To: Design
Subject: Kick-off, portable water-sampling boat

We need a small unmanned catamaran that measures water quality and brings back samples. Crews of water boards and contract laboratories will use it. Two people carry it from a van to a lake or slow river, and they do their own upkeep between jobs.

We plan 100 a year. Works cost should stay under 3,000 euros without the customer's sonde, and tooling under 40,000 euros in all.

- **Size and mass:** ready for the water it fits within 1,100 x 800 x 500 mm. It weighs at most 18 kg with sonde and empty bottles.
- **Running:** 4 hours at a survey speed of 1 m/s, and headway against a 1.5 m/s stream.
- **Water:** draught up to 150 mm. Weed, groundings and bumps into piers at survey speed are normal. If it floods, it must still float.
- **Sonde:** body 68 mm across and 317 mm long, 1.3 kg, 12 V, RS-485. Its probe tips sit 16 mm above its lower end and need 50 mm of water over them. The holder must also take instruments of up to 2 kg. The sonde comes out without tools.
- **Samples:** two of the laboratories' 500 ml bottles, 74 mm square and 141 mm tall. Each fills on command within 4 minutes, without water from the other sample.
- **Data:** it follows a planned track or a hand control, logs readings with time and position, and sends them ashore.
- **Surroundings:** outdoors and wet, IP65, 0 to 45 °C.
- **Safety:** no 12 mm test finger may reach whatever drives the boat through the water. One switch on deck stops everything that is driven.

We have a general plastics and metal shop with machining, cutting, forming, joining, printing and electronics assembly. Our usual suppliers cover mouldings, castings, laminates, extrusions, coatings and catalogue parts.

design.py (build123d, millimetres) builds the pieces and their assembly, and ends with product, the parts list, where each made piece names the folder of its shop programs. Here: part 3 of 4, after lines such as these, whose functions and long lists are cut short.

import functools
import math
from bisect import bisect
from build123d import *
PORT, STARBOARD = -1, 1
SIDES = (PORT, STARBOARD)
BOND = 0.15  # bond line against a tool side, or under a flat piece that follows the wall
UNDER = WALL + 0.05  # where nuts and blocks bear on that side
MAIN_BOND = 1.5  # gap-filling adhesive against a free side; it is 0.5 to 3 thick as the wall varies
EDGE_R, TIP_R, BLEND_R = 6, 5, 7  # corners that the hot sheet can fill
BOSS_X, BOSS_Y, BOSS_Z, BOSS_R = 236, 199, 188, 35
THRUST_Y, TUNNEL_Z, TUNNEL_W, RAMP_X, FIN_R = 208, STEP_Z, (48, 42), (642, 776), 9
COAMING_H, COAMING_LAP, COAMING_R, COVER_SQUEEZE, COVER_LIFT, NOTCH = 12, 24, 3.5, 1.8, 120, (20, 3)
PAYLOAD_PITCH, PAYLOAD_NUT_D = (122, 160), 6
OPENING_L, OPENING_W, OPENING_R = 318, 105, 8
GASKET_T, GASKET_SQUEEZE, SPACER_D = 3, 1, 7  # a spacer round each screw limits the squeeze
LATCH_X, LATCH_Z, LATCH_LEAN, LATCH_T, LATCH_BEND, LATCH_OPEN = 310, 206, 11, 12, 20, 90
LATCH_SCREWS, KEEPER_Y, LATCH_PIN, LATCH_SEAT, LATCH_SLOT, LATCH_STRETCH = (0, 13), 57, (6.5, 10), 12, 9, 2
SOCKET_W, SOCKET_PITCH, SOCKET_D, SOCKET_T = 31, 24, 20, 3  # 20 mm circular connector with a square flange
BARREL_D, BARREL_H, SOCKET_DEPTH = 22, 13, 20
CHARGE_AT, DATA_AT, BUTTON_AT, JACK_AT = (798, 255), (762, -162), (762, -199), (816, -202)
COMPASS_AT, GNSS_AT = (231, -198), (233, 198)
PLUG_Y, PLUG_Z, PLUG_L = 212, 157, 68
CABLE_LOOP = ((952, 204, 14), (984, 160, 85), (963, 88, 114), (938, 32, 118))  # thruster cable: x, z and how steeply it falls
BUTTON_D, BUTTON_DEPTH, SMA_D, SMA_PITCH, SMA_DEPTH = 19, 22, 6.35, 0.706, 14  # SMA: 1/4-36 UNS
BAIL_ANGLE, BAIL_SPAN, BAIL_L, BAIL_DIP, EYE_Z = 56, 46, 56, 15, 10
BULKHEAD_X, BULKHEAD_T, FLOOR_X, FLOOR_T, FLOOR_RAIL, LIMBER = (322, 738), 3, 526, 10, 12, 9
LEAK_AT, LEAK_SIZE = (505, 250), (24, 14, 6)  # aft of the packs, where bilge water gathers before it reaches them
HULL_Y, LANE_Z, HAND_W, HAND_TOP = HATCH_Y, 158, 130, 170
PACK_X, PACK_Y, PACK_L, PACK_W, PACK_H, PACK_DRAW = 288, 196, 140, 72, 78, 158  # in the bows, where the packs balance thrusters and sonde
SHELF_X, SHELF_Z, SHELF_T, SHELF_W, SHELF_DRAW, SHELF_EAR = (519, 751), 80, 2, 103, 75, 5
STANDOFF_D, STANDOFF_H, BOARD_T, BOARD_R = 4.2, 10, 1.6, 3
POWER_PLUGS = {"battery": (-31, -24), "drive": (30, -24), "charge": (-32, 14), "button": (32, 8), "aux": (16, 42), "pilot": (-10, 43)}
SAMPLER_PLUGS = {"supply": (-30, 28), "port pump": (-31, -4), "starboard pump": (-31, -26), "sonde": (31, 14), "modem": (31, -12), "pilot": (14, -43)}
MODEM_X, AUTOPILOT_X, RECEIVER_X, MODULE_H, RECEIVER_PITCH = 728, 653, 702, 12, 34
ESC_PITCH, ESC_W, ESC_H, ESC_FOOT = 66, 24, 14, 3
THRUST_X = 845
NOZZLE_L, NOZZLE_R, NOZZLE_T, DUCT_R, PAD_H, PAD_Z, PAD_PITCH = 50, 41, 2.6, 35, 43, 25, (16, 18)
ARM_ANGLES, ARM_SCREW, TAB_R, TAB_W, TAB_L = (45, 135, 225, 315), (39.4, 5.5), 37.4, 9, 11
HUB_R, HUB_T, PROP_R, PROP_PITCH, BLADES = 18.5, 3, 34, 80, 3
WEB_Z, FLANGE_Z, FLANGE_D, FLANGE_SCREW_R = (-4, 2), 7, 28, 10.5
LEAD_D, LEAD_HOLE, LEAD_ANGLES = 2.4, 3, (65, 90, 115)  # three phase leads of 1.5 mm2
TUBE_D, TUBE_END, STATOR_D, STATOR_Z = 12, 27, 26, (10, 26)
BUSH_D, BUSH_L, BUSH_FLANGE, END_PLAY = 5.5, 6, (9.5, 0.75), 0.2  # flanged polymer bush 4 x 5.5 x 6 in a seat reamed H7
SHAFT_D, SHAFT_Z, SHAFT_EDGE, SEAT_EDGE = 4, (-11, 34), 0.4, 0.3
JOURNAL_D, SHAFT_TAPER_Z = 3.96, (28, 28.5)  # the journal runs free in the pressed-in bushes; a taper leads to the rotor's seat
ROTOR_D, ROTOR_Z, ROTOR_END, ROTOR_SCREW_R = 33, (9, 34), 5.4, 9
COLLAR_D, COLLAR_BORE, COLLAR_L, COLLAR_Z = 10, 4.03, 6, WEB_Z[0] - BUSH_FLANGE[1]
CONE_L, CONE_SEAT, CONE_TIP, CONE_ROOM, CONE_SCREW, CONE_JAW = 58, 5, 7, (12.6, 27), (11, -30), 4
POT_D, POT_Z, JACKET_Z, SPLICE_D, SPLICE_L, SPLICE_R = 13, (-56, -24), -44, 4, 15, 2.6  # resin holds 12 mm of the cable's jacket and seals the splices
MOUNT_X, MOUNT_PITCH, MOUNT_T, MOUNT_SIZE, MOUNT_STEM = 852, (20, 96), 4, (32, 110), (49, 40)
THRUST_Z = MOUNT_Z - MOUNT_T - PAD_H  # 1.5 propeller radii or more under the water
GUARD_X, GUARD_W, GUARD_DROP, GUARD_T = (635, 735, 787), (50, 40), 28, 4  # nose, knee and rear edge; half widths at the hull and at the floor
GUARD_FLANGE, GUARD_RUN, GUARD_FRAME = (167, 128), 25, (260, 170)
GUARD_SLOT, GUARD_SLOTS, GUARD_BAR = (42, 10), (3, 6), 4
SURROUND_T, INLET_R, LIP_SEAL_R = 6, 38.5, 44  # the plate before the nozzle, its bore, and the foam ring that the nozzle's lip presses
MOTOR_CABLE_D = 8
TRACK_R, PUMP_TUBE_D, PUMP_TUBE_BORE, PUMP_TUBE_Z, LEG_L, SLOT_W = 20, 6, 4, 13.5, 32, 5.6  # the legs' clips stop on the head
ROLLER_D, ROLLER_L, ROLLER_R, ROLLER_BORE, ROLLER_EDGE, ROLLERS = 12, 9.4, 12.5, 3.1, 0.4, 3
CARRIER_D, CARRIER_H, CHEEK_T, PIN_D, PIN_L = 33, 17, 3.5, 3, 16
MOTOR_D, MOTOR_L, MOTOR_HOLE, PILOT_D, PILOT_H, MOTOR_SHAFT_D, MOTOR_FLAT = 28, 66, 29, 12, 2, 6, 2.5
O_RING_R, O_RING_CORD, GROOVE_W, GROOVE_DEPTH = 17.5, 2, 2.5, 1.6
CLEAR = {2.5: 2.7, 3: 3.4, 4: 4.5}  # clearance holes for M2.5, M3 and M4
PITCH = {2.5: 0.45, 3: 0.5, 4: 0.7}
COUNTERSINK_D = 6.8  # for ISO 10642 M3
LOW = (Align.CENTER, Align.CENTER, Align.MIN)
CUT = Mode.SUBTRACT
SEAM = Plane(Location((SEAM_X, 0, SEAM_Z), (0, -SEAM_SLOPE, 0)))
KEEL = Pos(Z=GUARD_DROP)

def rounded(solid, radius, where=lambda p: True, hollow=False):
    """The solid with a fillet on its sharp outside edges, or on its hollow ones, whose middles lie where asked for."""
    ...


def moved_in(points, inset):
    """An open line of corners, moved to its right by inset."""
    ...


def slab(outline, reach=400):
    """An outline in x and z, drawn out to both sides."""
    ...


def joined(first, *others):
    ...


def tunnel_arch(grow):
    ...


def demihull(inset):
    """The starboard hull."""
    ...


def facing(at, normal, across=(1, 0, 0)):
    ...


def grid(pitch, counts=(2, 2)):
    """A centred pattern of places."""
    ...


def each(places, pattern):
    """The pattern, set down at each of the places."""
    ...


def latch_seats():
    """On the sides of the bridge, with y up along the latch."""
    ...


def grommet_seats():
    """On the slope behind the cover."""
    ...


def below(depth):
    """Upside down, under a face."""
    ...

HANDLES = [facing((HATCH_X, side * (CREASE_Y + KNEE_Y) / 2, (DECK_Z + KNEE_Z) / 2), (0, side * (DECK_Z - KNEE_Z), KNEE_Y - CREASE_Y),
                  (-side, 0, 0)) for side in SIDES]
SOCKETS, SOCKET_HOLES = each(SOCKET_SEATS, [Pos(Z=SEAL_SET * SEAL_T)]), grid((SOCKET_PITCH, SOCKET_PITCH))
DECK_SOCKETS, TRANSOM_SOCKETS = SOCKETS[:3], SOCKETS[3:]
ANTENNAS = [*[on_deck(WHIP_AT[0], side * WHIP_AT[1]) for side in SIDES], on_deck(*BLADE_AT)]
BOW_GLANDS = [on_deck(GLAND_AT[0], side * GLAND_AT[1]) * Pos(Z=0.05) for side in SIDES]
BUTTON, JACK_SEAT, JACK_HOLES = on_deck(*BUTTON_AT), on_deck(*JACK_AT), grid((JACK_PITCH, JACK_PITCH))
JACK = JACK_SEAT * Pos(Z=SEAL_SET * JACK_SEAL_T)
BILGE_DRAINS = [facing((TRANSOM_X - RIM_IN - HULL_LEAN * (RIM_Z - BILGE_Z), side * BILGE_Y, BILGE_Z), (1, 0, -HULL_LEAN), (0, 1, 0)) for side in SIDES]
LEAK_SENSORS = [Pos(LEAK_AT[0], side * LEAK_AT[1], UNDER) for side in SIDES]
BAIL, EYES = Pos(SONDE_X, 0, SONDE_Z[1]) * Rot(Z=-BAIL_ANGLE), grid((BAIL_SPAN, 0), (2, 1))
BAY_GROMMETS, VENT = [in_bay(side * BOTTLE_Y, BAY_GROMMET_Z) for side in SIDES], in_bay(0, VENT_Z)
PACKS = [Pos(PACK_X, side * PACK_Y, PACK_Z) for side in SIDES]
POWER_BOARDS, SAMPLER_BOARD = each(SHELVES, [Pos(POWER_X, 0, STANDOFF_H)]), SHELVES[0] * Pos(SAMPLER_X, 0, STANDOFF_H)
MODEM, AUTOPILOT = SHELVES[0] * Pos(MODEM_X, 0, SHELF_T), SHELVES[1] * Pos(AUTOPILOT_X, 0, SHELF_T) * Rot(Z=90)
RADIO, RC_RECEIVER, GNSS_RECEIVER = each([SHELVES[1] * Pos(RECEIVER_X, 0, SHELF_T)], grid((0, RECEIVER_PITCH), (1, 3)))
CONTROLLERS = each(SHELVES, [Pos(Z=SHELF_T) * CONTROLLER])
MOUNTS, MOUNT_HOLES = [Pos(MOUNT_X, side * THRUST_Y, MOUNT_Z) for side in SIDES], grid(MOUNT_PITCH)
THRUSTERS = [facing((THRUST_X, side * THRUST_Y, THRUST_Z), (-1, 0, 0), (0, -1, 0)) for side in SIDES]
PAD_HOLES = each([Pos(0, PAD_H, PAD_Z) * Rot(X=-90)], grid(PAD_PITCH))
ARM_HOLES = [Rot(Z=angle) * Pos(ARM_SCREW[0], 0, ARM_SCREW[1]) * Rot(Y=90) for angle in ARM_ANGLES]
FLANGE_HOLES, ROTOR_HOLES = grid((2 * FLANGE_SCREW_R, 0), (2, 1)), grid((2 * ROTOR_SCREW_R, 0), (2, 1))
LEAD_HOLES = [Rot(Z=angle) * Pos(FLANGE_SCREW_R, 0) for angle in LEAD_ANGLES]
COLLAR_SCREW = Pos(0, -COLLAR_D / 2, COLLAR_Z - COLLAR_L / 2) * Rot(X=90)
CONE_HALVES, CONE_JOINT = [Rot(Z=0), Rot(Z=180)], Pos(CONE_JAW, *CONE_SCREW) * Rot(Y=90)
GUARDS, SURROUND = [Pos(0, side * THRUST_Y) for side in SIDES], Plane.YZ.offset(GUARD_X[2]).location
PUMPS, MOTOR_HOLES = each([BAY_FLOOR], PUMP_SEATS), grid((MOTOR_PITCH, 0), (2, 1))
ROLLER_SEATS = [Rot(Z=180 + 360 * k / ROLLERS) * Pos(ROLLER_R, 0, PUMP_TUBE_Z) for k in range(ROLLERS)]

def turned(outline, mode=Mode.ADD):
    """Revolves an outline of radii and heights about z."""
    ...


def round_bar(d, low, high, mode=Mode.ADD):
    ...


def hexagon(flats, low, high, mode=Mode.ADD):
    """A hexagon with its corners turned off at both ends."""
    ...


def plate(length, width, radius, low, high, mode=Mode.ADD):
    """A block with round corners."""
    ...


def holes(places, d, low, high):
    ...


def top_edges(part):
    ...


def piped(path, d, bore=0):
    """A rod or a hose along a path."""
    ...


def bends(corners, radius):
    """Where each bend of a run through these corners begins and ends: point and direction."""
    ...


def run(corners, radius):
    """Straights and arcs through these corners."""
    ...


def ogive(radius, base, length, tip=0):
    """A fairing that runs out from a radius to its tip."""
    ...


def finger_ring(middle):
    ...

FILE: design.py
def make_nozzle():
    nose = ROTOR_Z[1] + HUB_T + 5
    with BuildPart() as nozzle:
        with BuildSketch(Plane.XZ):
            with BuildLine():
                wall = Polyline((DUCT_R + NOZZLE_T, NOZZLE_L - 15), (DUCT_R + NOZZLE_T, 4), (DUCT_R + 1.5, 0), (DUCT_R, 0), (DUCT_R, NOZZLE_L - 15))
                mouth = TangentArc(wall @ 1, (NOZZLE_R - 2.6, NOZZLE_L - 0.8), tangent=(0, 1))
                lip = TangentArc(mouth @ 1, (NOZZLE_R - 0.2, NOZZLE_L - 2), tangent=mouth % 1)
                TangentArc(wall @ 0, lip @ 1, tangent=(0, 1))
            make_face()
        revolve(axis=Axis.Z)
        with Locations(Pos(0, PAD_H, PAD_Z) * Rot(X=-90)):
            plate(PAD_PITCH[0] + 9, PAD_PITCH[1] + 9, 4, DUCT_R + 1 - PAD_H, 0)
        add(ogive(HUB_R, nose, 20))
        for angle in (30, 150, 270):  # vanes that carry the nose cone
            with BuildSketch(Rot(Z=angle) * Plane.YZ.offset(10).location):
                with Locations((0, nose + 3)):
                    Ellipse(1.3, 3)
            extrude(amount=DUCT_R + NOZZLE_T - 10)
        finger_ring(nose + 3)
        add(ogive(HUB_R - 2, nose, 17.5), mode=CUT)
        for angle in ARM_ANGLES:  # a pocket for each arm of the motor base
            with Locations(Rot(Z=angle) * Pos(DUCT_R, 0)):
                Box(ARM_SCREW[0] - DUCT_R, TAB_W + 4.4, TAB_L + 2, align=(Align.MIN, Align.CENTER, Align.MIN))
            with Locations(Rot(Z=angle) * Pos(TAB_R + 0.1, 0)):
                Box(6, TAB_W + 0.4, TAB_L, align=(Align.MAX, Align.CENTER, Align.MIN), mode=CUT)
        holes(ARM_HOLES, 3.2, -4, 0)
        holes(PAD_HOLES, 4, -5.5, 0)
    return nozzle.part


def make_motor_base():
    with BuildPart() as base:
        round_bar(2 * HUB_R, WEB_Z[0], ROTOR_Z[0] - 1)
        for angle, screw in zip(ARM_ANGLES, ARM_HOLES):
            for radius, z, chord, thick in ((HUB_R - 2, 2, 11, 4.5), (DUCT_R - 1, ARM_SCREW[1], TAB_L - 0.4, 4)):
                with BuildSketch(Rot(Z=angle) * Plane.YZ.offset(radius).location):
                    with Locations((0, z)):
                        Ellipse(thick / 2, chord / 2)
            loft()
            with Locations(Rot(Z=angle) * Pos(TAB_R, 0)):
                Box(3.6, TAB_W, TAB_L, align=(Align.MAX, Align.CENTER, Align.MIN))
            with Locations(screw):
                round_bar(6, -14, -3)
        finger_ring(ARM_SCREW[1])
        holes(ARM_HOLES, 2.3, -13, 0)
        round_bar(FLANGE_D + 0.4, WEB_Z[1], ROTOR_Z[0], CUT)
        round_bar(TUBE_D + 0.2, *WEB_Z, CUT)
        holes(FLANGE_HOLES, CLEAR[3], *WEB_Z)
        holes(LEAD_HOLES, LEAD_HOLE + 0.4, *WEB_Z)
    return base.part


def tube_outline():
    """The outside of the bearing tube, from its rear end."""
    tube, flange, edge = TUBE_D / 2 - 0.02, FLANGE_D / 2, 0.4
    return [(tube - edge, WEB_Z[0]), (tube, WEB_Z[0] + edge), (tube, WEB_Z[1]), (flange, WEB_Z[1]), (flange, FLANGE_Z), (tube + 1, FLANGE_Z),
            (tube + 1, STATOR_Z[0]), (tube, STATOR_Z[0]), (tube, TUBE_END - edge), (tube - edge, TUBE_END)]


def make_bearing_tube():
    seat, low = BUSH_D / 2, WEB_Z[0]
    with BuildPart() as tube:
        turned([*tube_outline(), (seat + SEAT_EDGE, TUBE_END), (seat, TUBE_END - SEAT_EDGE), (seat, low + SEAT_EDGE), (seat + SEAT_EDGE, low)])
        holes(FLANGE_HOLES, 3, WEB_Z[1], FLANGE_Z)
        holes(LEAD_HOLES, LEAD_HOLE, WEB_Z[1], FLANGE_Z)
    return tube.part


def make_bush():
    """The water lubricates it; its flange takes the thrust."""
    (flange, thick), bore, seat = BUSH_FLANGE, SHAFT_D / 2 + 0.02, BUSH_D / 2 + 0.02
    with BuildPart() as bush:
        turned([(bore, thick - BUSH_L), (seat - 0.2, thick - BUSH_L), (seat, thick - BUSH_L + 0.3), (seat, 0), (flange / 2, 0), (flange / 2, thick),
                (bore + 0.3, thick), (bore, thick - 0.3)])
    return bush.part


def make_stator():
    low, high = STATOR_Z
    with BuildPart() as stator:
        round_bar(STATOR_D, low, high)
        with PolarLocations(STATOR_D / 2, 12, 15):
            with Locations((0, 0, low)):
                Box(5, 1.4, high - low, align=LOW, mode=CUT)
        round_bar(STATOR_D - 4, high, high + 1.5)  # end turns
        round_bar(TUBE_D + 3, high, high + 1.5, CUT)
        round_bar(TUBE_D, low, high, CUT)
    return stator.part


def make_rotor():
    (low, high), boss = ROTOR_Z, BUSH_FLANGE[0] / 2
    face, end = TUBE_END + BUSH_FLANGE[1] + END_PLAY, high - ROTOR_END
    with BuildPart() as rotor:
        turned([(STATOR_D / 2 + 0.4, low), (ROTOR_D / 2, low), (ROTOR_D / 2, high - 0.5), (ROTOR_D / 2 - 0.5, high), (SHAFT_D / 2 - 0.01, high),
                (SHAFT_D / 2 - 0.01, face), (boss, face), (boss, end), (STATOR_D / 2 + 0.4, end)])
        holes(ROTOR_HOLES, 3, end, high)
        holes(each([Rot(Z=90)], ROTOR_HOLES), 5, end, high)  # cooling water
    return rotor.part


def shaft_outline():
    return [(JOURNAL_D / 2, SHAFT_Z[0]), (JOURNAL_D / 2, SHAFT_TAPER_Z[0]), (SHAFT_D / 2, SHAFT_TAPER_Z[1]), (SHAFT_D / 2, SHAFT_Z[1])]


def make_motor_shaft():
    with BuildPart() as shaft:
        turned([(0, SHAFT_Z[0]), *shaft_outline(), (0, SHAFT_Z[1])])
        rims = shaft.edges().filter_by(GeomType.CIRCLE).sort_by(Axis.Z)
        chamfer([rims[0], rims[-1]], SHAFT_EDGE)
    return shaft.part


def make_collar():
    with BuildPart() as collar:
        round_bar(COLLAR_D, COLLAR_Z - COLLAR_L, COLLAR_Z)
        round_bar(COLLAR_BORE, COLLAR_Z - COLLAR_L, COLLAR_Z, CUT)
        holes([COLLAR_SCREW], 3, -COLLAR_D / 2, 0)
    return collar.part


def blade_section(x, width, thick, hand):
    """A lens on the screw surface of the propeller's pitch, at that distance from the axis."""
    def point(y, off):
        return Vector(x, hand * y, (ROTOR_Z[0] + ROTOR_Z[1]) / 2 + 2 + PROP_PITCH * math.atan2(y, x) / math.tau + off)
    back, face = ([point(width * k / 6, way * (0.6 + (thick - 1.2) / 2 * (1 - (k / 3) ** 2))) for k in range(-3, 4)] for way in (1, -1))
    return Wire([Edge.make_spline(back), Edge.make_line(back[-1], face[-1]), Edge.make_spline(face[::-1]), Edge.make_line(face[0], back[0])])


def make_propeller(hand):
    top = ROTOR_Z[1] + HUB_T
    blade = Solid.make_loft([blade_section(*sizes, hand) for sizes in ((12, 20, 4), (20, 29, 3.2), (28, 31, 2.4), (PROP_R + 1, 20, 1.6))])
    with BuildPart() as propeller:
        round_bar(2 * HUB_R, ROTOR_Z[0], top)
        with PolarLocations(0, BLADES):
            add(blade)
        round_bar(2 * PROP_R, 0, top + 1, Mode.INTERSECT)
        round_bar(ROTOR_D + 0.3, ROTOR_Z[0], ROTOR_Z[1], CUT)
        holes(ROTOR_HOLES, CLEAR[3], ROTOR_Z[1], top)
        holes(each([Rot(Z=90)], ROTOR_HOLES), 5, ROTOR_Z[1], top)
    return propeller.part


def lead_ways():
    """The stator's three leads, from their splices with the cable."""
    ways = []
    for hole, angle in zip(LEAD_HOLES, (-30, 90, 210)):
        (x, y, _), (u, v, _) = hole.position, Vector(SPLICE_R, 0, 0).rotate(Axis.Z, angle)
        ways.append([(u, v, JACKET_Z), (u, v, POT_Z[1] + 3), (x, y, WEB_Z[0] - 5), (x, y, STATOR_Z[0])])
    return ways


def make_tail_cone_half():
    """Two like halves clamp the finished splice and take the cable's pull. With them off, the splice swings aside on its leads,
    and collar, rotor and bushes come out."""
    face, (width, height), (front, back) = WEB_Z[0], CONE_ROOM, (POT_Z[1] + 0.2, POT_Z[0] - 0.2)
    with BuildPart() as cone:
        add(ogive(HUB_R, face, -CONE_L, CONE_TIP))
        for z, size in ((face, (width, height, 2)), (SHAFT_Z[0] - 3, (width, height, 2)), (front, (POT_D - 3, POT_D - 1, 4))):
            with BuildSketch(Plane.XY.offset(z)):  # room for the collar and the leads
                RectangleRounded(*size)
        loft(ruled=True, mode=CUT)
        round_bar(POT_D - 0.2, back, front, CUT)
        round_bar(MOTOR_CABLE_D + 0.2, face - CONE_L, back, CUT)
        holes([COLLAR_SCREW], 3.5, -2 * HUB_R, HUB_R)  # drains that room
        holes(FLANGE_HOLES, CLEAR[3], face - CONE_SEAT, face)
        holes(FLANGE_HOLES, 6.2, face - CONE_L, face - CONE_SEAT)
        split(bisect_by=Plane.YZ)
        holes([CONE_JOINT], 3.2, -CONE_JAW, 0)
        holes([CONE_JOINT], 6, 0, HUB_R)
        holes([CONE_HALVES[1] * CONE_JOINT], 2.3, -HUB_R, -CONE_JAW)  # pilot for the other half's screw
    return cone.part


def make_potting():
    """The three splices are soldered and sleeved in the open, and cast in with the jacket's end in a split mould on the bench."""
    with BuildPart() as resin:
        round_bar(POT_D, *POT_Z)
        round_bar(MOTOR_CABLE_D, POT_Z[0], JACKET_Z, CUT)
        for way in lead_ways():
            add(piped(run(way, 3.1 * LEAD_D), LEAD_D), mode=CUT)
            holes([Pos(*way[0])], SPLICE_D, 1, 1 + SPLICE_L)
    return resin.part


def bracket_holes():
    return each([Pos(THRUST_X - PAD_Z - MOUNT_X, 0)], grid(PAD_PITCH[::-1]))


def make_thruster_bracket():
    """The nozzle hangs under its stem; its four screws lie on both sides, where a straight key reaches them."""
    with BuildPart() as bracket:
        with BuildSketch() as plan:
            Rectangle(*MOUNT_SIZE)
            Rectangle(*MOUNT_STEM, align=(Align.MAX, Align.CENTER))
            fillet(plan.vertices(), 5)
        extrude(amount=-MOUNT_T)
        holes(MOUNT_HOLES, CLEAR[4], -MOUNT_T, 0)
        with Locations(*bracket_holes()):
            CounterSinkHole(CLEAR[3] / 2, COUNTERSINK_D / 2, MOUNT_T, 90)
    return bracket.part


def guard_body(grow):
    """The guard's room, hanging from a plate at the hull's bottom; grown by the wall, its outside. It runs on past the rear edge."""
    (nose, knee, back), (top, bottom), floor = GUARD_X, GUARD_W, GUARD_T - GUARD_DROP
    line = moved_in([(back + GUARD_RUN, 0), (back + GUARD_RUN - 6, floor), (knee, floor), (nose, 0)], -grow)
    across = moved_in([(top, 0), (bottom, floor), (-bottom, floor), (-top, 0)], -grow)
    longer = lambda points: [2 * Vector(points[0]) - Vector(points[1]), *map(Vector, points[1:3]), 2 * Vector(points[3]) - Vector(points[2])]
    side = slab([(p.X, p.Y) for p in longer(line)])
    wedge = (side & Solid.extrude(Face(Wire.make_polygon([(0, p.X, p.Y) for p in longer(across)])), (900, 0, 0))).split(Plane.XY.offset(8), Keep.BOTTOM)
    wedge = rounded(wedge.solid(), EDGE_R + grow, lambda p: p.Z < 7)
    base = Solid.make_box(*GUARD_FRAME, 20, Plane((back + GUARD_RUN + 15 - GUARD_FRAME[0], -GUARD_FRAME[1] / 2, -BOND - grow)))
    return rounded(joined(wedge, base), EDGE_R - grow, hollow=True)


def guard_slots():
    """The middles of both ends of each slot."""
    pitch = GUARD_SLOT[0] + GUARD_BAR
    places = each([Pos(GUARD_X[2] - GUARD_BAR / 2 - GUARD_SLOTS[0] * pitch / 2, 0)], grid((pitch, GUARD_SLOT[1] + GUARD_BAR), GUARD_SLOTS))
    return [[(place.position.X + end * (GUARD_SLOT[0] - GUARD_SLOT[1]) / 2, place.position.Y) for end in SIDES] for place in places]


def make_weed_guard():
    """A slotted wedge whose flange is cemented round the tunnel's mouth; the boat stands on it ashore."""
    outside, inside, (length, width) = guard_body(GUARD_T), guard_body(0), GUARD_FLANGE
    with BuildPart() as guard:
        add(outside)
        add(inside, mode=CUT)
        with Locations((GUARD_X[2] - BOND, 0, 0)):
            Box(length, width, 2 * GUARD_DROP, align=(Align.MAX, Align.CENTER, Align.MAX), mode=Mode.INTERSECT)
        with BuildSketch():
            for start, end in guard_slots():
                SlotArc(Edge.make_line(start, end), GUARD_SLOT[1])
        extrude(amount=-GUARD_DROP, mode=CUT)
    return guard.part


def make_nozzle_surround():
    """Shuts the tunnel and the guard's rear end, so that the propeller draws only from under the keel. Its two ears lie on the hull."""
    _, _, (high, roof), (low, foot) = [(y - THRUST_Y, z) for y, z in tunnel_arch(-MAIN_BOND)]
    ear, (top, bottom) = GUARD_FLANGE[1] / 2, (half + GUARD_T for half in GUARD_W)
    half = [(bottom - 1, -GUARD_DROP), (top - 1, -BOND - GUARD_T), (ear, -BOND - GUARD_T), (ear, -BOND),
            (low + (high - low) * foot / (foot - roof), -BOND), (high, roof)]
    with BuildPart() as surround:
        with BuildSketch() as plan:
            Polygon(*half, *[(-x, y) for x, y in half[::-1]], align=None)
            fillet(plan.vertices().group_by(Axis.Y)[0] + plan.vertices().group_by(Axis.Y)[-1], 8 - MAIN_BOND)
        extrude(amount=SURROUND_T)
        holes([Pos(0, THRUST_Z)], 2 * INLET_R, 0, SURROUND_T)
    return surround.part


def make_guard_adhesive():
    """Seals the surround in the tunnel."""
    hull, surround = Pos(0, -THRUST_Y) * demihull(0), SURROUND * make_nozzle_surround()
    with BuildPart() as bead:
        with Locations((GUARD_X[2], 0, 0)):
            Box(SURROUND_T, 2 * TUNNEL_W[0] + EDGE_R, TUNNEL_Z + 1, align=(Align.MIN, Align.CENTER, Align.MIN))
        add([hull, surround], mode=CUT)
        with Locations(SURROUND):
            holes([Pos(0, THRUST_Z)], 2 * INLET_R, 0, SURROUND_T)
    return bead.part


def make_lip_seal():
    """Stuck to the surround; the nozzle's lip presses it in by a third."""
    with BuildPart() as seal:
        round_bar(2 * LIP_SEAL_R, 0, GASKET_T)
        round_bar(2 * INLET_R - 2, 0, GASKET_T, CUT)
    return seal.part


# ---------------------------------------------------------------- Standard parts

def shank(d, length, top=0):
    turned([(0, -length), (0.39 * d, -length), (d / 2, 0.12 * d - length), (d / 2, top), (0, top)])


def pan_head(d, height):
    turned([(0, 0), (d / 2, 0), (d / 2, 0.45 * height), (0.43 * d, 0.75 * height), (0.3 * d, height), (0, height)])
    for turn in (0, 90):
        add(Rot(Z=turn) * Solid.make_box(0.5 * d, 0.11 * d, height, Plane((-0.25 * d, -0.055 * d, 0.45 * height))), mode=CUT)


def make_pan_screw(d, length):
    with BuildPart() as screw:
        shank(d, length)
        pan_head(*{2.5: (5, 2.1), 3: (5.6, 2.4), 4: (8, 3.1)}[d])
    return screw.part


def make_tapping_screw(d, length):
    with BuildPart() as screw:
        turned([(0, -length), (0.1 * d, -length), (d / 2, 0.8 * d - length), (d / 2, 0), (0, 0)])
        pan_head(*{2.9: (5.5, 2.4), 4.2: (8, 3.5)}[d])
    return screw.part

def make_cap_screw(d, length):
    with BuildPart() as screw:
        shank(d, length)
        round_bar({3: 5.5, 4: 7}[d], 0, d)
        chamfer(top_edges(screw), 0.09 * d)
        hexagon({3: 2.5, 4: 3}[d], 0.45 * d, d, CUT)
    return screw.part


def make_countersunk_screw(length):
    with BuildPart() as screw:
        shank(3, length, -1.86)
        turned([(0, -1.86), (1.5, -1.86), (3.36, 0), (0, 0)])
        hexagon(2, -1.3, 0, CUT)
    return screw.part


def make_set_screw():
    with BuildPart() as screw:
        shank(3, 3)
        hexagon(1.5, -1.2, 0, CUT)
    return screw.part


def make_nut(d, flats, height, nylon=0):
    with BuildPart() as nut:
        hexagon(flats, 0, height)
        if nylon:
            turned([(0, height), (0.47 * flats, height), (0.4 * flats, height + nylon), (0, height + nylon)])
        round_bar(d, 0, height + nylon, CUT)
    return nut.part


def make_sleeve(bore, d, low, high):
    """An insert, a standoff, a spacer or a shaft seal."""
    with BuildPart() as sleeve:
        round_bar(d, low, high)
        round_bar(bore, low, high, CUT)
    return sleeve.part


def make_thumb_screw():
    with BuildPart() as screw:
        shank(3, 8)
        round_bar(6, 0, 5)
        round_bar(12, 5, 7.5)
        with PolarLocations(6.2, 20):
            round_bar(1, 5, 7.5, CUT)
    return screw.part


def make_o_ring():
    with BuildPart() as ring:
        Torus(O_RING_R, O_RING_CORD / 2)
    return ring.part


def make_rivet_nut():
    with BuildPart() as nut:
        round_bar(PAYLOAD_NUT_D, -11, 0)
        round_bar(PAYLOAD_NUT_D + 1.5, 0, 0.5)
        round_bar(4, -9.5, 0.5, CUT)
    return nut.part


def make_dowel():
    with BuildPart() as dowel:
        round_bar(PIN_D, 0, PIN_L)
        chamfer(dowel.edges().filter_by(GeomType.CIRCLE), 0.3)
    return dowel.part


# ---------------------------------------------------------------- Wiring

def upon(places, z):
    return each(places, [Pos(Z=z)])


def under_deck(places, more=0):
    return each(places, [below(UNDER + more)])


def standing(x, thickness=BULKHEAD_T):
    """A plate across each hull, its front face at x."""
    return [facing((x + thickness * (side == PORT), side * HULL_Y, 0), (side, 0, 0), (0, side, 0)) for side in SIDES]


def spot(place, x=0, y=0, z=0):
    return (place * Pos(x, y, z)).position


def cable(d, marks, finish="black rubber"):
    return {"d": d, "finish": finish, "through": [["boat", [round(v, 2) for v in spot(KEEL, *point)], [round(v, 3) for v in way]] for point, way in marks]}


def lead(d, *corners, finish="black rubber"):
    """A cable through these corners, bent to a little over three diameters."""
    return cable(d, bends(corners, 3.1 * d), finish)


def arch(d, start, end, z, *between, finish="black rubber"):
    """A cable that leaves and arrives upright, and runs at height z between."""
    return lead(d, start, *[(x, y, z) for x, y in [(start.X, start.Y), *between, (end.X, end.Y)]], end, finish=finish)


def hull_cables(k):
    """What each hull has: battery, drive, charging and thruster leads."""
    side, controller, thruster, socket = SIDES[k], CONTROLLERS[k], THRUSTERS[k], TRANSOM_SOCKETS[k]
    plug = {name: spot(POWER_BOARDS[k], *at, BOARD_T) for name, at in POWER_PLUGS.items()}
    charge, rear = spot(DECK_SOCKETS[k], z=-SOCKET_DEPTH), spot(socket, z=-SOCKET_DEPTH)
    pack = [spot(PACKS[k], PACK_L / 2 + reach, 0, PACK_H - 14) for reach in (0, 26)]
    phases = [spot(controller, x, 0, ESC_H - 4.5) for x in (ESC_PITCH / 2 - 5, ESC_PITCH - 2)]
    phases += [(x, side * HULL_Y + y, z) for x, y, z in ((650, 64, 100), (710, 46, 116), (760, 20, 120), (790, 5, 124))]
    out, tail = spot(socket, z=SOCKET_T + PLUG_L - 4), spot(thruster, z=JACKET_Z)
    way = (out - rear).normalized()
    loop = [(out, way), (out + way * 6, way),
            *[(Vector(x, (out.Y + tail.Y) / 2, z), Vector(1, 0, 0).rotate(Axis.Y, dip)) for x, z, dip in CABLE_LOOP],
            (spot(thruster, z=WEB_Z[0] - CONE_L - 4), Vector(-1, 0, 0)), (tail, Vector(-1, 0, 0))]
    return [lead(6, *pack, (pack[1].X, pack[1].Y, 134), (plug["battery"].X, plug["battery"].Y, 134), plug["battery"], finish="red rubber"),
            arch(6, plug["drive"], spot(controller, -8, 0, ESC_H), 142, finish="red rubber"),
            lead(6, *phases, rear - way * 24, rear),
            cable(MOTOR_CABLE_D, loop),
            *[lead(LEAD_D, *[spot(thruster, *point) for point in corners]) for corners in lead_ways()],
            arch(4, charge, plug["charge"], LANE_Z - 8, (620, charge.Y), finish="red rubber")]


def signal_cables():
    power = [{name: spot(board, *at, BOARD_T) for name, at in POWER_PLUGS.items()} for board in POWER_BOARDS]
    sampler = {name: spot(SAMPLER_BOARD, *at, BOARD_T) for name, at in SAMPLER_PLUGS.items()}
    top = lambda module, x, y: spot(module, x, y, MODULE_H)
    window, low = LANE_Z - 8, SHELF_Z + 36
    antennas = [spot(place, z=-SMA_DEPTH) for place in (*ANTENNAS, JACK)]
    cables = [arch(3, spot(BUTTON, 0, -3, -BUTTON_DEPTH), power[0]["button"], window),
              arch(3, spot(BUTTON, 0, 3, -BUTTON_DEPTH), power[1]["button"], window, (power[1]["button"].X, BUTTON_AT[1] + 3)),
              arch(3, power[0]["aux"], sampler["supply"], 118, finish="red rubber"),
              arch(3, power[1]["pilot"], top(AUTOPILOT, 30, 14), 122, finish="red rubber"),
              arch(3, power[0]["pilot"], top(AUTOPILOT, -30, 14), 130, (594, power[0]["pilot"].Y), (594, HULL_Y - 50), finish="red rubber"),
              arch(3, spot(DECK_SOCKETS[2], z=-SOCKET_DEPTH), sampler["sonde"], window, (715, DATA_AT[1])),
              arch(2.5, sampler["modem"], top(MODEM, -16, 10), low),
              arch(2.5, top(MODEM, -16, -6), top(AUTOPILOT, -30, 6), 144, (601, -HULL_Y + 30), (601, HULL_Y - 60)),
              arch(2.5, sampler["pilot"], top(AUTOPILOT, -30, -2), 138, (608, -HULL_Y - 40), (608, HULL_Y - 70))]
    for module, x in ((RADIO, -18), (RC_RECEIVER, 0), (GNSS_RECEIVER, 18)):
        cables.append(arch(2.5, top(AUTOPILOT, x, -17), top(module, -12, 0), low))
    for antenna, end, y in zip(antennas, (top(MODEM, -16, 25), top(RADIO, 12, -8), top(RC_RECEIVER, 12, 8), top(MODEM, -16, -25)),
                               (-180, 164, 220, -216)):
        cables.append(arch(2.5, antenna, end, LANE_Z, (770, y), (732, y)))
    for k, side in enumerate(SIDES):
        esc = spot(CONTROLLERS[k], 22, 10, ESC_H)
        across = [(612, HULL_Y - 40), (612, esc.Y)] if side == PORT else []
        cables.append(arch(2.5, top(AUTOPILOT, 8 * side, 17), esc, window - 3, *across))
        across = [(616, -LEAK_AT[1]), (616, HULL_Y - 60)] if side == PORT else []
        cables.append(arch(2.5, spot(LEAK_SENSORS[k], z=LEAK_SIZE[2]), top(AUTOPILOT, 22 * side, 17), window + 3, *across))
        for core, finish in ((-1, "red rubber"), (1, "black rubber")):
            tag, end = spot(PUMPS[k], 0, 8 * core, -MOTOR_L), sampler[("port pump", "starboard pump")[k]] + (0, 1.25 * core, 0)
            x, y, dip = tag.X - 12 * k, -92 - 6 * k + 1.25 * core, tag.Z - 15 - 6 * k + 1.25 * core
            cables.append(lead(2, tag, (tag.X, tag.Y, dip), (x, y, dip), (BULKHEAD_X[0], y, 152), (440, y - 34, 164), (end.X - 40, y - 34, 164),
                               (end.X, end.Y, 164), end, finish=finish))
    compass, gnss = Pos(*COMPASS_AT, BOSS_Z), Pos(*GNSS_AT, BOSS_Z)
    ends = (top(AUTOPILOT, -30, -12), top(GNSS_RECEIVER, 12, 0))
    for k, start in enumerate((spot(compass, 31, 0, 11), spot(gnss, 34, 0, 8))):
        head, foot = spot(BOW_GLANDS[k], z=17), spot(BOW_GLANDS[k], z=-9)
        down = (foot - head).normalized()
        knee = foot + down * ((LANE_Z - foot.Z) / down.Z)
        lane = SIDES[k] * (HULL_Y - OPENING_W / 2 - 10)  # inboard of the hatch's opening
        across = [(338, knee.Y), (372, lane), (602, lane)] + ([(602, ends[k].Y - 40)] if k == 0 else [])
        across = [(x, y, LANE_Z) for x, y in across]
        outside = [(start, Vector(1, 0, 0)), (head + (-21, 0, 7), Vector(1, 0, 1.2).normalized()), (head + (-10, 0, 12), Vector(1, 0, 0))]
        cables.append(cable(3.2, outside + bends([head, knee, *across, (ends[k].X, ends[k].Y, LANE_Z), ends[k]], 10)))
    return cables


# ---------------------------------------------------------------- The boat

def copies(name, count, first=1):
    return [f"{name}-{k}" for k in range(first, first + count)]


def share(name, count, k):
    """The k-th lot of that many copies."""
    return copies(name, count, k * count + 1)


def put(names, way=(0, 0, 1), travel=40, **more):
    return {"put": [names] if isinstance(names, str) else names, "from": [round(v, 4) for v in Vector(way).normalized()], "travel": travel, **more}


def group(name, first, steps, way=(0, 0, 1), travel=250, **more):
    return [{"group": name, "steps": [{"put": [first] if isinstance(first, str) else first}, *steps]}, put("@" + name, way, travel, **more)]


def normal(place):
    return Plane(place).z_dir


def numbers(vector):
    return [round(v, 4) for v in vector]


def made(folder, material, finish, **more):
    return {"folder": folder, "material": material, "finish": finish, **more}


def bought(name, material, finish, grams, *threads, **more):
    return {"bought": name, "material": material, "finish": finish, "grams": grams, **({"threads": list(threads)} if threads else {}), **more}


def thread(male, d, pitch, start, end, place=Pos()):
    return {"male": male, "d": d, "pitch": pitch, "from": numbers(spot(place, z=start)), "to": numbers(spot(place, z=end))}


def tapped(d, places, start, end):
    return [thread(False, d, PITCH[d], start, end, place) for place in places]


def pump_steps(k):
    n, up, down, aft, tube = k + 1, (0, 0, 1), (0, 0, -1), (1, 0, 0), f"Pump tube-{k + 1}"
    rollers = [put(roller, spot(seat) - Vector(0, 0, PUMP_TUBE_Z), 20) for roller, seat in zip(share("Roller", ROLLERS, k), ROLLER_SEATS)]
    unit = [put([*share("Pump lid insert", 2, k), f"Shaft seal-{n}"]), put(f"Pump O-ring-{n}", down, 10),
            put([f"Pump motor-{n}", f"Pump motor shaft-{n}"], down), put(share("Pump motor screw", 2, k)),
            *group(f"pump rotor {n}", f"Roller carrier-{n}", [*rollers, put(share("Roller pin", ROLLERS, k), up, 20)], up, 30)]
    return [*group(f"pump {n}", f"Pump housing-{n}", unit, up, 120), put(share("Pump foot screw", 2, k)),
            {"put": [tube], "in_place": "threaded"}, *[{"put": [clip], "along": tube} for clip in share("Tube clip", 2, k)],
            put(share("Hose joiner", 2, k), aft, 20), put(f"Pump lid-{n}"), put(share("Pump lid screw", 2, k))]


def thruster_steps(k):
    n, fore, aft, down = k + 1, (-1, 0, 0), (1, 0, 0), (0, 0, -1)
    radial = lambda place: normal(THRUSTERS[k] * place)
    halves, sideways = share("Tail cone half", 2, k), radial(CONE_JOINT)
    motor = [put(f"Bush-{2 * k + 1}", aft), put(f"Bush-{2 * k + 2}", fore), put(f"Stator-{n}", fore), put(f"Motor base-{n}", aft),
             *group(f"rotor {n}", f"Rotor-{n}", [put(f"Motor shaft-{n}", fore, 50)], fore, 60),
             *group(f"collar {n}", f"Shaft collar-{n}", [put(f"Collar set screw-{n}", radial(COLLAR_SCREW), 10)], aft, 20),
             put(halves[0], sideways), put(f"Potting-{n}", -sideways), put(halves[1], -sideways),
             *[put(screw, radial(half * CONE_JOINT)) for screw, half in zip(share("Cone joint screw", 2, k), CONE_HALVES)],
             put(share("Tail cone screw", 2, k), aft, 70),
             put(PROPELLERS[k] + "-1", fore), put(share("Propeller screw", 2, k), fore)]
    unit = [put(share("Nozzle insert", 4, k)), *group(f"motor {n}", f"Bearing tube-{n}", motor, aft, 60),
            *[put(screw, radial(place)) for screw, place in zip(share("Arm screw", 4, k), ARM_HOLES)],
            put(f"Thruster bracket-{n}"), put(share("Nozzle screw", 4, k))]
    return [put(f"Lip seal-{n}", aft, 110), group(f"thruster {n}", f"Nozzle-{n}", unit)[0],
            {"put": [f"@thruster {n}"], "path": [[14, 0, 0], [0, 0, -100]]}, put(share("Thruster screw", 4, k), down, 100)]


def deck_steps():
    up, down = (0, 0, 1), (0, 0, -1)
    bay = [*group("pad", "Pump pad-1", [put(copies("Pump pad insert", 4))], down), put("Trunk socket-1", down),
           put([*copies("Bay grommet", 2), "Vent-1"], normal(VENT), 20), put("Vent nut-1", -normal(VENT), 12)]
    steps = [*group("bay", "Coaming-1", bay, down, 160), {"put": ["Coaming adhesive-1"], "in_place": "poured"},
             put(copies("Rivet nut", 4)), put("Drain socket-1", down),
             *group("well", "Well head-1", [put("Well insert-1")], down, 100), put("Well screw-1")]
    for k, (n, out, face) in enumerate(zip((1, 2), map(normal, HANDLES), map(normal, latch_seats()))):
        steps += [put(HANDLE_NAMES[k] + "-1", out), put(share("Handle plate", 2, k), out, 10), put(share("Handle screw", 4, k), out),
                  put(share("Backing plate", 2, k), -out, 15), put(share("Handle nut", 4, k), -out, 15),
                  *group(f"hatch frame {n}", f"Hatch frame-{n}", [put(share("Hatch insert", 8, k))], down, 80),
                  put([f"Latch base-{n}", f"Latch strap-{n}"], face), put([f"Latch screw-{n}", f"Coaming screw-{n}"], face),
                  put([f"Latch nut-{n}", f"Latch nut-{n + 2}"], -face, 8),
                  put(f"Bow gland-{n}", normal(BOW_GLANDS[k])), put(f"Bow gland nut-{n}", -normal(BOW_GLANDS[k]), 20),
                  put(f"Grommet-{n}", normal(grommet_seats()[k]), 20)]
    for k, (socket, out) in enumerate(zip([*DECK_SOCKET_NAMES, *copies("Transom socket", 2)], map(normal, SOCKETS))):
        steps += [put(f"Socket gasket-{k + 1}", out), put(socket, out), put(f"Nut plate-{k + 1}", -out, 22), put(share("Socket screw", 4, k), out)]
    return steps + [put("Power button-1", up), put("Button nut-1", down), put(copies("Antenna socket", 3), down), put(copies("Antenna nut", 3)),
                    put("Jack gasket-1"), put("Flange jack-1"), put("Jack plate-1", down, 20), put(copies("Jack screw", 4))]


def hose_clips():
    """The clips on each hose: at the pump, and at an inlet hose's strainer."""
    clips = {}
    for k, name in enumerate(("Port", "Starboard")):
        inlet, outlet = share("Hose clip", 2, k)
        clips |= {f"{name} inlet hose-1": [inlet, f"Hose clip-{5 + k}"], f"{name} outlet hose-1": [outlet]}
    return clips


def assembly_order():
    up, down, fore, aft = (0, 0, 1), (0, 0, -1), (-1, 0, 0), (1, 0, 0)
    steps = [{"put": ["Hull moulding-1"]}, *[put(copies(name, 2), down, 100) for name in ("Nozzle surround", "Weed guard")],
             {"put": copies("Guard adhesive", 2), "in_place": "poured"},
             put("Nose liner-1", up, 60), *[put(copies(name, 2), normal(BILGE_DRAINS[0])) for name in ("Bilge socket", "Bilge washer", "Bilge plug")]]
    for k, n in enumerate((1, 2)):
        steps += group(f"block {n}", f"Backing block-{n}", [put(share("Block insert", 4, k), up, 20)], up, 150)
        steps += group(f"floor {n}", f"Floor-{n}", [put(share("Floor insert", 2, k))], up, 150)
    steps += [put([piece for name in ("Battery tray", "Keel foam", "Aft bulkhead", "Leak sensor") for piece in copies(name, 2)], up, 150),
              *group("frame", "Cross tube-1", [put(copies("Front bulkhead", 2), fore), put(copies("Bulkhead screw", 4), fore)]),
              put(copies("Bow foam", 2), up, 150),
              *group("deck", "Deck moulding-1", deck_steps()),
              {"put": ["Seam adhesive-1", *copies("Front bulkhead adhesive", 2), *copies("Aft bulkhead adhesive", 2)], "in_place": "poured"},
              put(["Well pipe-1", "Trunk-1", "Drain pipe-1"], down, 130),
              put(copies("Payload screw nut", 2)), put(copies("Payload lock nut", 2)), put(["Long payload screw-1", "Short payload screw-1"])]
    for k, (boards, posts, modules) in enumerate(((["Power board-1", "Sampler board-1"], [1, 2, 3, 4, 9, 10, 11, 12], ["Modem-1"]),
                                                 (["Power board-2"], [5, 6, 7, 8],
                                                  ["Autopilot-1", "Data radio-1", "RC receiver-1", "GNSS receiver-1"]))):
        steps += [group(f"shelf {k + 1}", f"Electronics shelf-{k + 1}",
                        [put([f"Standoff-{j}" for j in posts], down, 15), put([*boards, *modules]), put([f"Board screw-{j}" for j in posts])])[0],
                  {"put": [f"@shelf {k + 1}"], "path": [[-SHELF_DRAW, 0, 0], [0, 0, 150]]},
                  put(f"Speed controller-{k + 1}", up, 150), put(share("Controller screw", 2, k), up, 150), *pump_steps(k)]
    for k, (side, name) in enumerate(zip(SIDES, ("Port", "Starboard"))):
        out = normal(TRANSOM_SOCKETS[k])
        steps += [put(f"{name} bow fender-1", fore, 320), put(f"{name} stern fender-1", aft, 130), put(f"{name} rub strip-1", (0, side, -0.5)),
                  *thruster_steps(k), put(f"Dust cap-{k + 1}", out), put([f"Thruster plug-{k + 1}", f"Plug latch-{k + 1}"], out)]
    swung = {f"Latch strap-{k + 1}": numbers(normal(seat) * 20) for k, seat in enumerate(latch_seats())}
    keepers = [step for k, face in enumerate(map(normal, latch_seats()))
               for step in (put(f"Keeper-{k + 1}", face), put(f"Keeper screw-{k + 1}", face), put(f"Keeper nut-{k + 1}", -face, 15))]
    return steps + [
        {"put": copies("Battery", 2), "path": [[PACK_DRAW, 0, 0], [0, 0, 200]]}, {"put": copies("Battery strap", 2), "in_place": "wound"},
        put(copies("Hatch gasket", 2)), put(copies("Hatch spacer", 16)), put(copies("Hatch", 2)), put(copies("Hatch screw", 16)),
        put(["Compass-1", "GNSS antenna-1", "Blade antenna-1", *copies("Whip antenna", 2), *copies("Socket cap", 3)]),
        *group("sonde", "Sonde clamp-1", [put("Clamp nut-1", (0, 1, 0)), put(["Sonde-1", "Sonde connector-1"], up, 200),
                                          put("Clamp screw-1", (0, -1, 0))], up, 220),
        put("Sonde disc-1", up, 220), put(copies("Eye screw", 2)), put("Bail-1"),
        *[step for n in (1, 2) for step in group(f"bottle {n}", f"Bottle-{n}", [put(f"Bottle cap-{n}"), put(f"Elbow-{n}")], up, 180)],
        {"put": list(hose_clips()), "in_place": "threaded"}, *[{"put": [clip], "along": hose} for hose, clips in hose_clips().items() for clip in clips],
        put(copies("Strainer", 2), down), put("Strut nut-1", (0, 1, 0), 20), put("Strut screw-1", (0, -1, 0)), put("Cover gasket-1", SEAM.z_dir),
        *group("cover", "Front cover-1", keepers, SEAM.z_dir, 120, aside=swung)]


def boat_joins():
    hull, deck, coaming = "Hull moulding-1", "Deck moulding-1", "Coaming-1"
    joins = [["Seam adhesive-1", hull, "glue"], ["Seam adhesive-1", deck, "glue"], ["Sonde clamp-1", "Sonde-1", "clamp"],
             ["Sonde clamp-1", "Well head-1", "snap"], ["Sonde disc-1", "Sonde-1", "press"], ["Cross tube-1", hull, "glue"]]
    joins += [[piece, hull, "glue"] for name in ("Front bulkhead", "Aft bulkhead", "Floor", "Keel foam", "Battery tray", "Backing block", "Weed guard")
              for piece in copies(name, 2)]
    joins += [[piece, hull, "glue"] for piece in ("Nose liner-1", *copies("Bilge socket", 2), *copies("Leak sensor", 2))]
    joins += [["Seam adhesive-1", "Nose liner-1", "glue"], ["Coaming adhesive-1", coaming, "glue"], ["Coaming adhesive-1", deck, "glue"]]
    for pipe, socket, floor in (("Well pipe-1", "Well head-1", deck), ("Trunk-1", "Trunk socket-1", coaming), ("Drain pipe-1", "Drain socket-1", deck)):
        joins += [[pipe, hull, "glue"], [pipe, socket, "glue"], [socket, floor, "glue"]]
    joins += [[piece, deck, "glue"] for piece in ("Jack plate-1", *copies("Nut plate", 5), *copies("Hatch frame", 2))]
    joins += [["Cover gasket-1", coaming, "glue"], ["Pump pad-1", coaming, "glue"]]
    # The bow sensors, the leak sensors and the cased modules stick on foam tape, and are cut free with a thread
    joins += [["Compass-1", deck, "glue"], ["GNSS antenna-1", deck, "glue"]]
    joins += [[f"{name}-1", f"Electronics shelf-{1 + (name != 'Modem')}", "glue"]
              for name in ("Modem", "Autopilot", "Data radio", "RC receiver", "GNSS receiver")]
    # The brass inserts are knurled and set hot; the standoffs in the shelves are clinched
    joins += [[f"Standoff-{j}", f"Electronics shelf-{1 + (4 < j < 9)}", "press"] for j in range(1, 13)]
    joins += [[nut, deck, "crimp"] for nut in copies("Rivet nut", 4)] + [["Well insert-1", "Well head-1", "press"]]
    joins += [[insert, "Pump pad-1", "press"] for insert in copies("Pump pad insert", 4)]
    joins += [[cap, socket, "press"] for cap, socket in zip(copies("Socket cap", 3), DECK_SOCKET_NAMES)]
    joins += [[clip, hose, "crimp"] for hose, clips in hose_clips().items() for clip in clips]
    for k, name in enumerate(("Port", "Starboard")):
        n, inlet, outlet = k + 1, f"{name} inlet hose-1", f"{name} outlet hose-1"
        joiners = share("Hose joiner", 2, k)
        joins += [[f"{name} {length}-1", deck, "glue"] for length in ("bow fender", "stern fender", "rub strip")]
        joins += [[piece, f"{holder}-{n}", "press"] for many, count, holder in (
            ("Hatch insert", 8, "Hatch frame"), ("Nozzle insert", 4, "Nozzle"), ("Floor insert", 2, "Floor"),
            ("Pump lid insert", 2, "Pump housing"), ("Roller pin", ROLLERS, "Roller carrier"), ("Hose joiner", 2, "Pump tube"),
            ("Bush", 2, "Bearing tube")) for piece in share(many, count, k)]
        joins += [[clip, f"Pump tube-{n}", "crimp"] for clip in share("Tube clip", 2, k)]
        joins += [[half, f"Potting-{n}", "clamp"] for half in share("Tail cone half", 2, k)]
        joins += [[insert, f"Backing block-{n}", "glue"] for insert in share("Block insert", 4, k)]
        for bead, piece, shell in (("Front bulkhead adhesive", "Front bulkhead", deck), ("Aft bulkhead adhesive", "Aft bulkhead", deck),
                                   ("Guard adhesive", "Nozzle surround", hull)):
            joins += [[f"{bead}-{n}", f"{piece}-{n}", "glue"], [f"{bead}-{n}", shell, "glue"]]
        joins += [[f"{a}-{n}", f"{b}-{n}", how] for a, b, how in (
            ("Battery strap", "Battery", "tie"), ("Battery strap", "Battery tray", "tie"),  # it closes by hook and loop
            ("Bow foam", "Battery tray", "glue"), ("Stator", "Bearing tube", "glue"), ("Lip seal", "Nozzle surround", "glue"),
            ("Weed guard", "Nozzle surround", "glue"),
            ("Motor shaft", "Rotor", "press"), ("Shaft seal", "Pump housing", "press"), ("Elbow", "Bottle cap", "snap"),
            ("Dust cap", "Transom socket", "press"), ("Plug latch", "Transom socket", "snap"))]
        joins += [[f"Bottle-{n}", deck, "rests"], [f"Grommet-{n}", deck, "glue"], [f"Bay grommet-{n}", coaming, "glue"],
                  ["Trunk-1", f"Strainer-{n}", "clamp"],
                  [inlet, joiners[0], "press"], [inlet, f"Strainer-{n}", "press"], [outlet, joiners[1], "press"], [outlet, f"Elbow-{n}", "press"]]
    return joins


def moving_parts():
    """Bodies, joints and drives."""
    bodies = {"boat": ["Hull moulding-1"], "cover": ["Front cover-1", *copies("Keeper", 2), *copies("Keeper screw", 2), *copies("Keeper nut", 2)]}
    joints = [{"name": "cover", "type": "slide", "on": "boat", "moves": "cover", "at": numbers(spot(KEEL, *SEAM.origin)), "axis": numbers(SEAM.z_dir),
               "range": [0, COVER_LIFT],
               "comes_out": True, "holds_by": "hand", "after": {"port latch": LATCH_OPEN, "starboard latch": LATCH_OPEN}}]
    drives = []

    def hinge(name, on, pieces, place, **more):
        bodies[name] = pieces
        joints.append({"name": name, "type": "hinge", "on": on, "moves": name, "at": numbers(spot(KEEL * place)), "axis": numbers(normal(place)), **more})
    for k, side in enumerate(("port", "starboard")):
        n = k + 1
        hinge(f"{side} propeller", "boat", [PROPELLERS[k] + "-1", f"Rotor-{n}", f"Motor shaft-{n}", f"Shaft collar-{n}", f"Collar set screw-{n}",
                                            *share("Propeller screw", 2, k)], THRUSTERS[k])
        hinge(f"{side} pump", "boat", [f"Pump motor shaft-{n}", f"Roller carrier-{n}", *share("Roller pin", ROLLERS, k)], PUMPS[k])
        for j, (roller, seat) in enumerate(zip(share("Roller", ROLLERS, k), ROLLER_SEATS), 1):
            hinge(f"{side} roller {j}", f"{side} pump", [roller], PUMPS[k] * seat)
        hinge(f"{side} latch", "boat", [f"Latch strap-{n}"], latch_seats()[k] * Pos(0, *LATCH_PIN) * Rot(Y=90),
              range=[0, LATCH_OPEN], holds_by=[f"Latch strap-{n}", f"Keeper-{n}"])
        drives += [{"joint": f"{side} propeller", "by": [f"Stator-{n}", f"Rotor-{n}"], "rated": 0.35, "peak": 0.6, "speed": 3600 * 6},
                   {"joint": f"{side} pump", "by": [f"Pump motor-{n}", f"Pump motor shaft-{n}"], "rated": 0.2, "peak": 0.5, "speed": 198 * 6}]  # at 21.6 V
    hinge("bail", "boat", ["Bail-1"], BAIL * Pos(Z=EYE_Z) * Rot(Y=90), slack=True)
    return {"bodies": bodies, "joints": joints, "drives": drives}
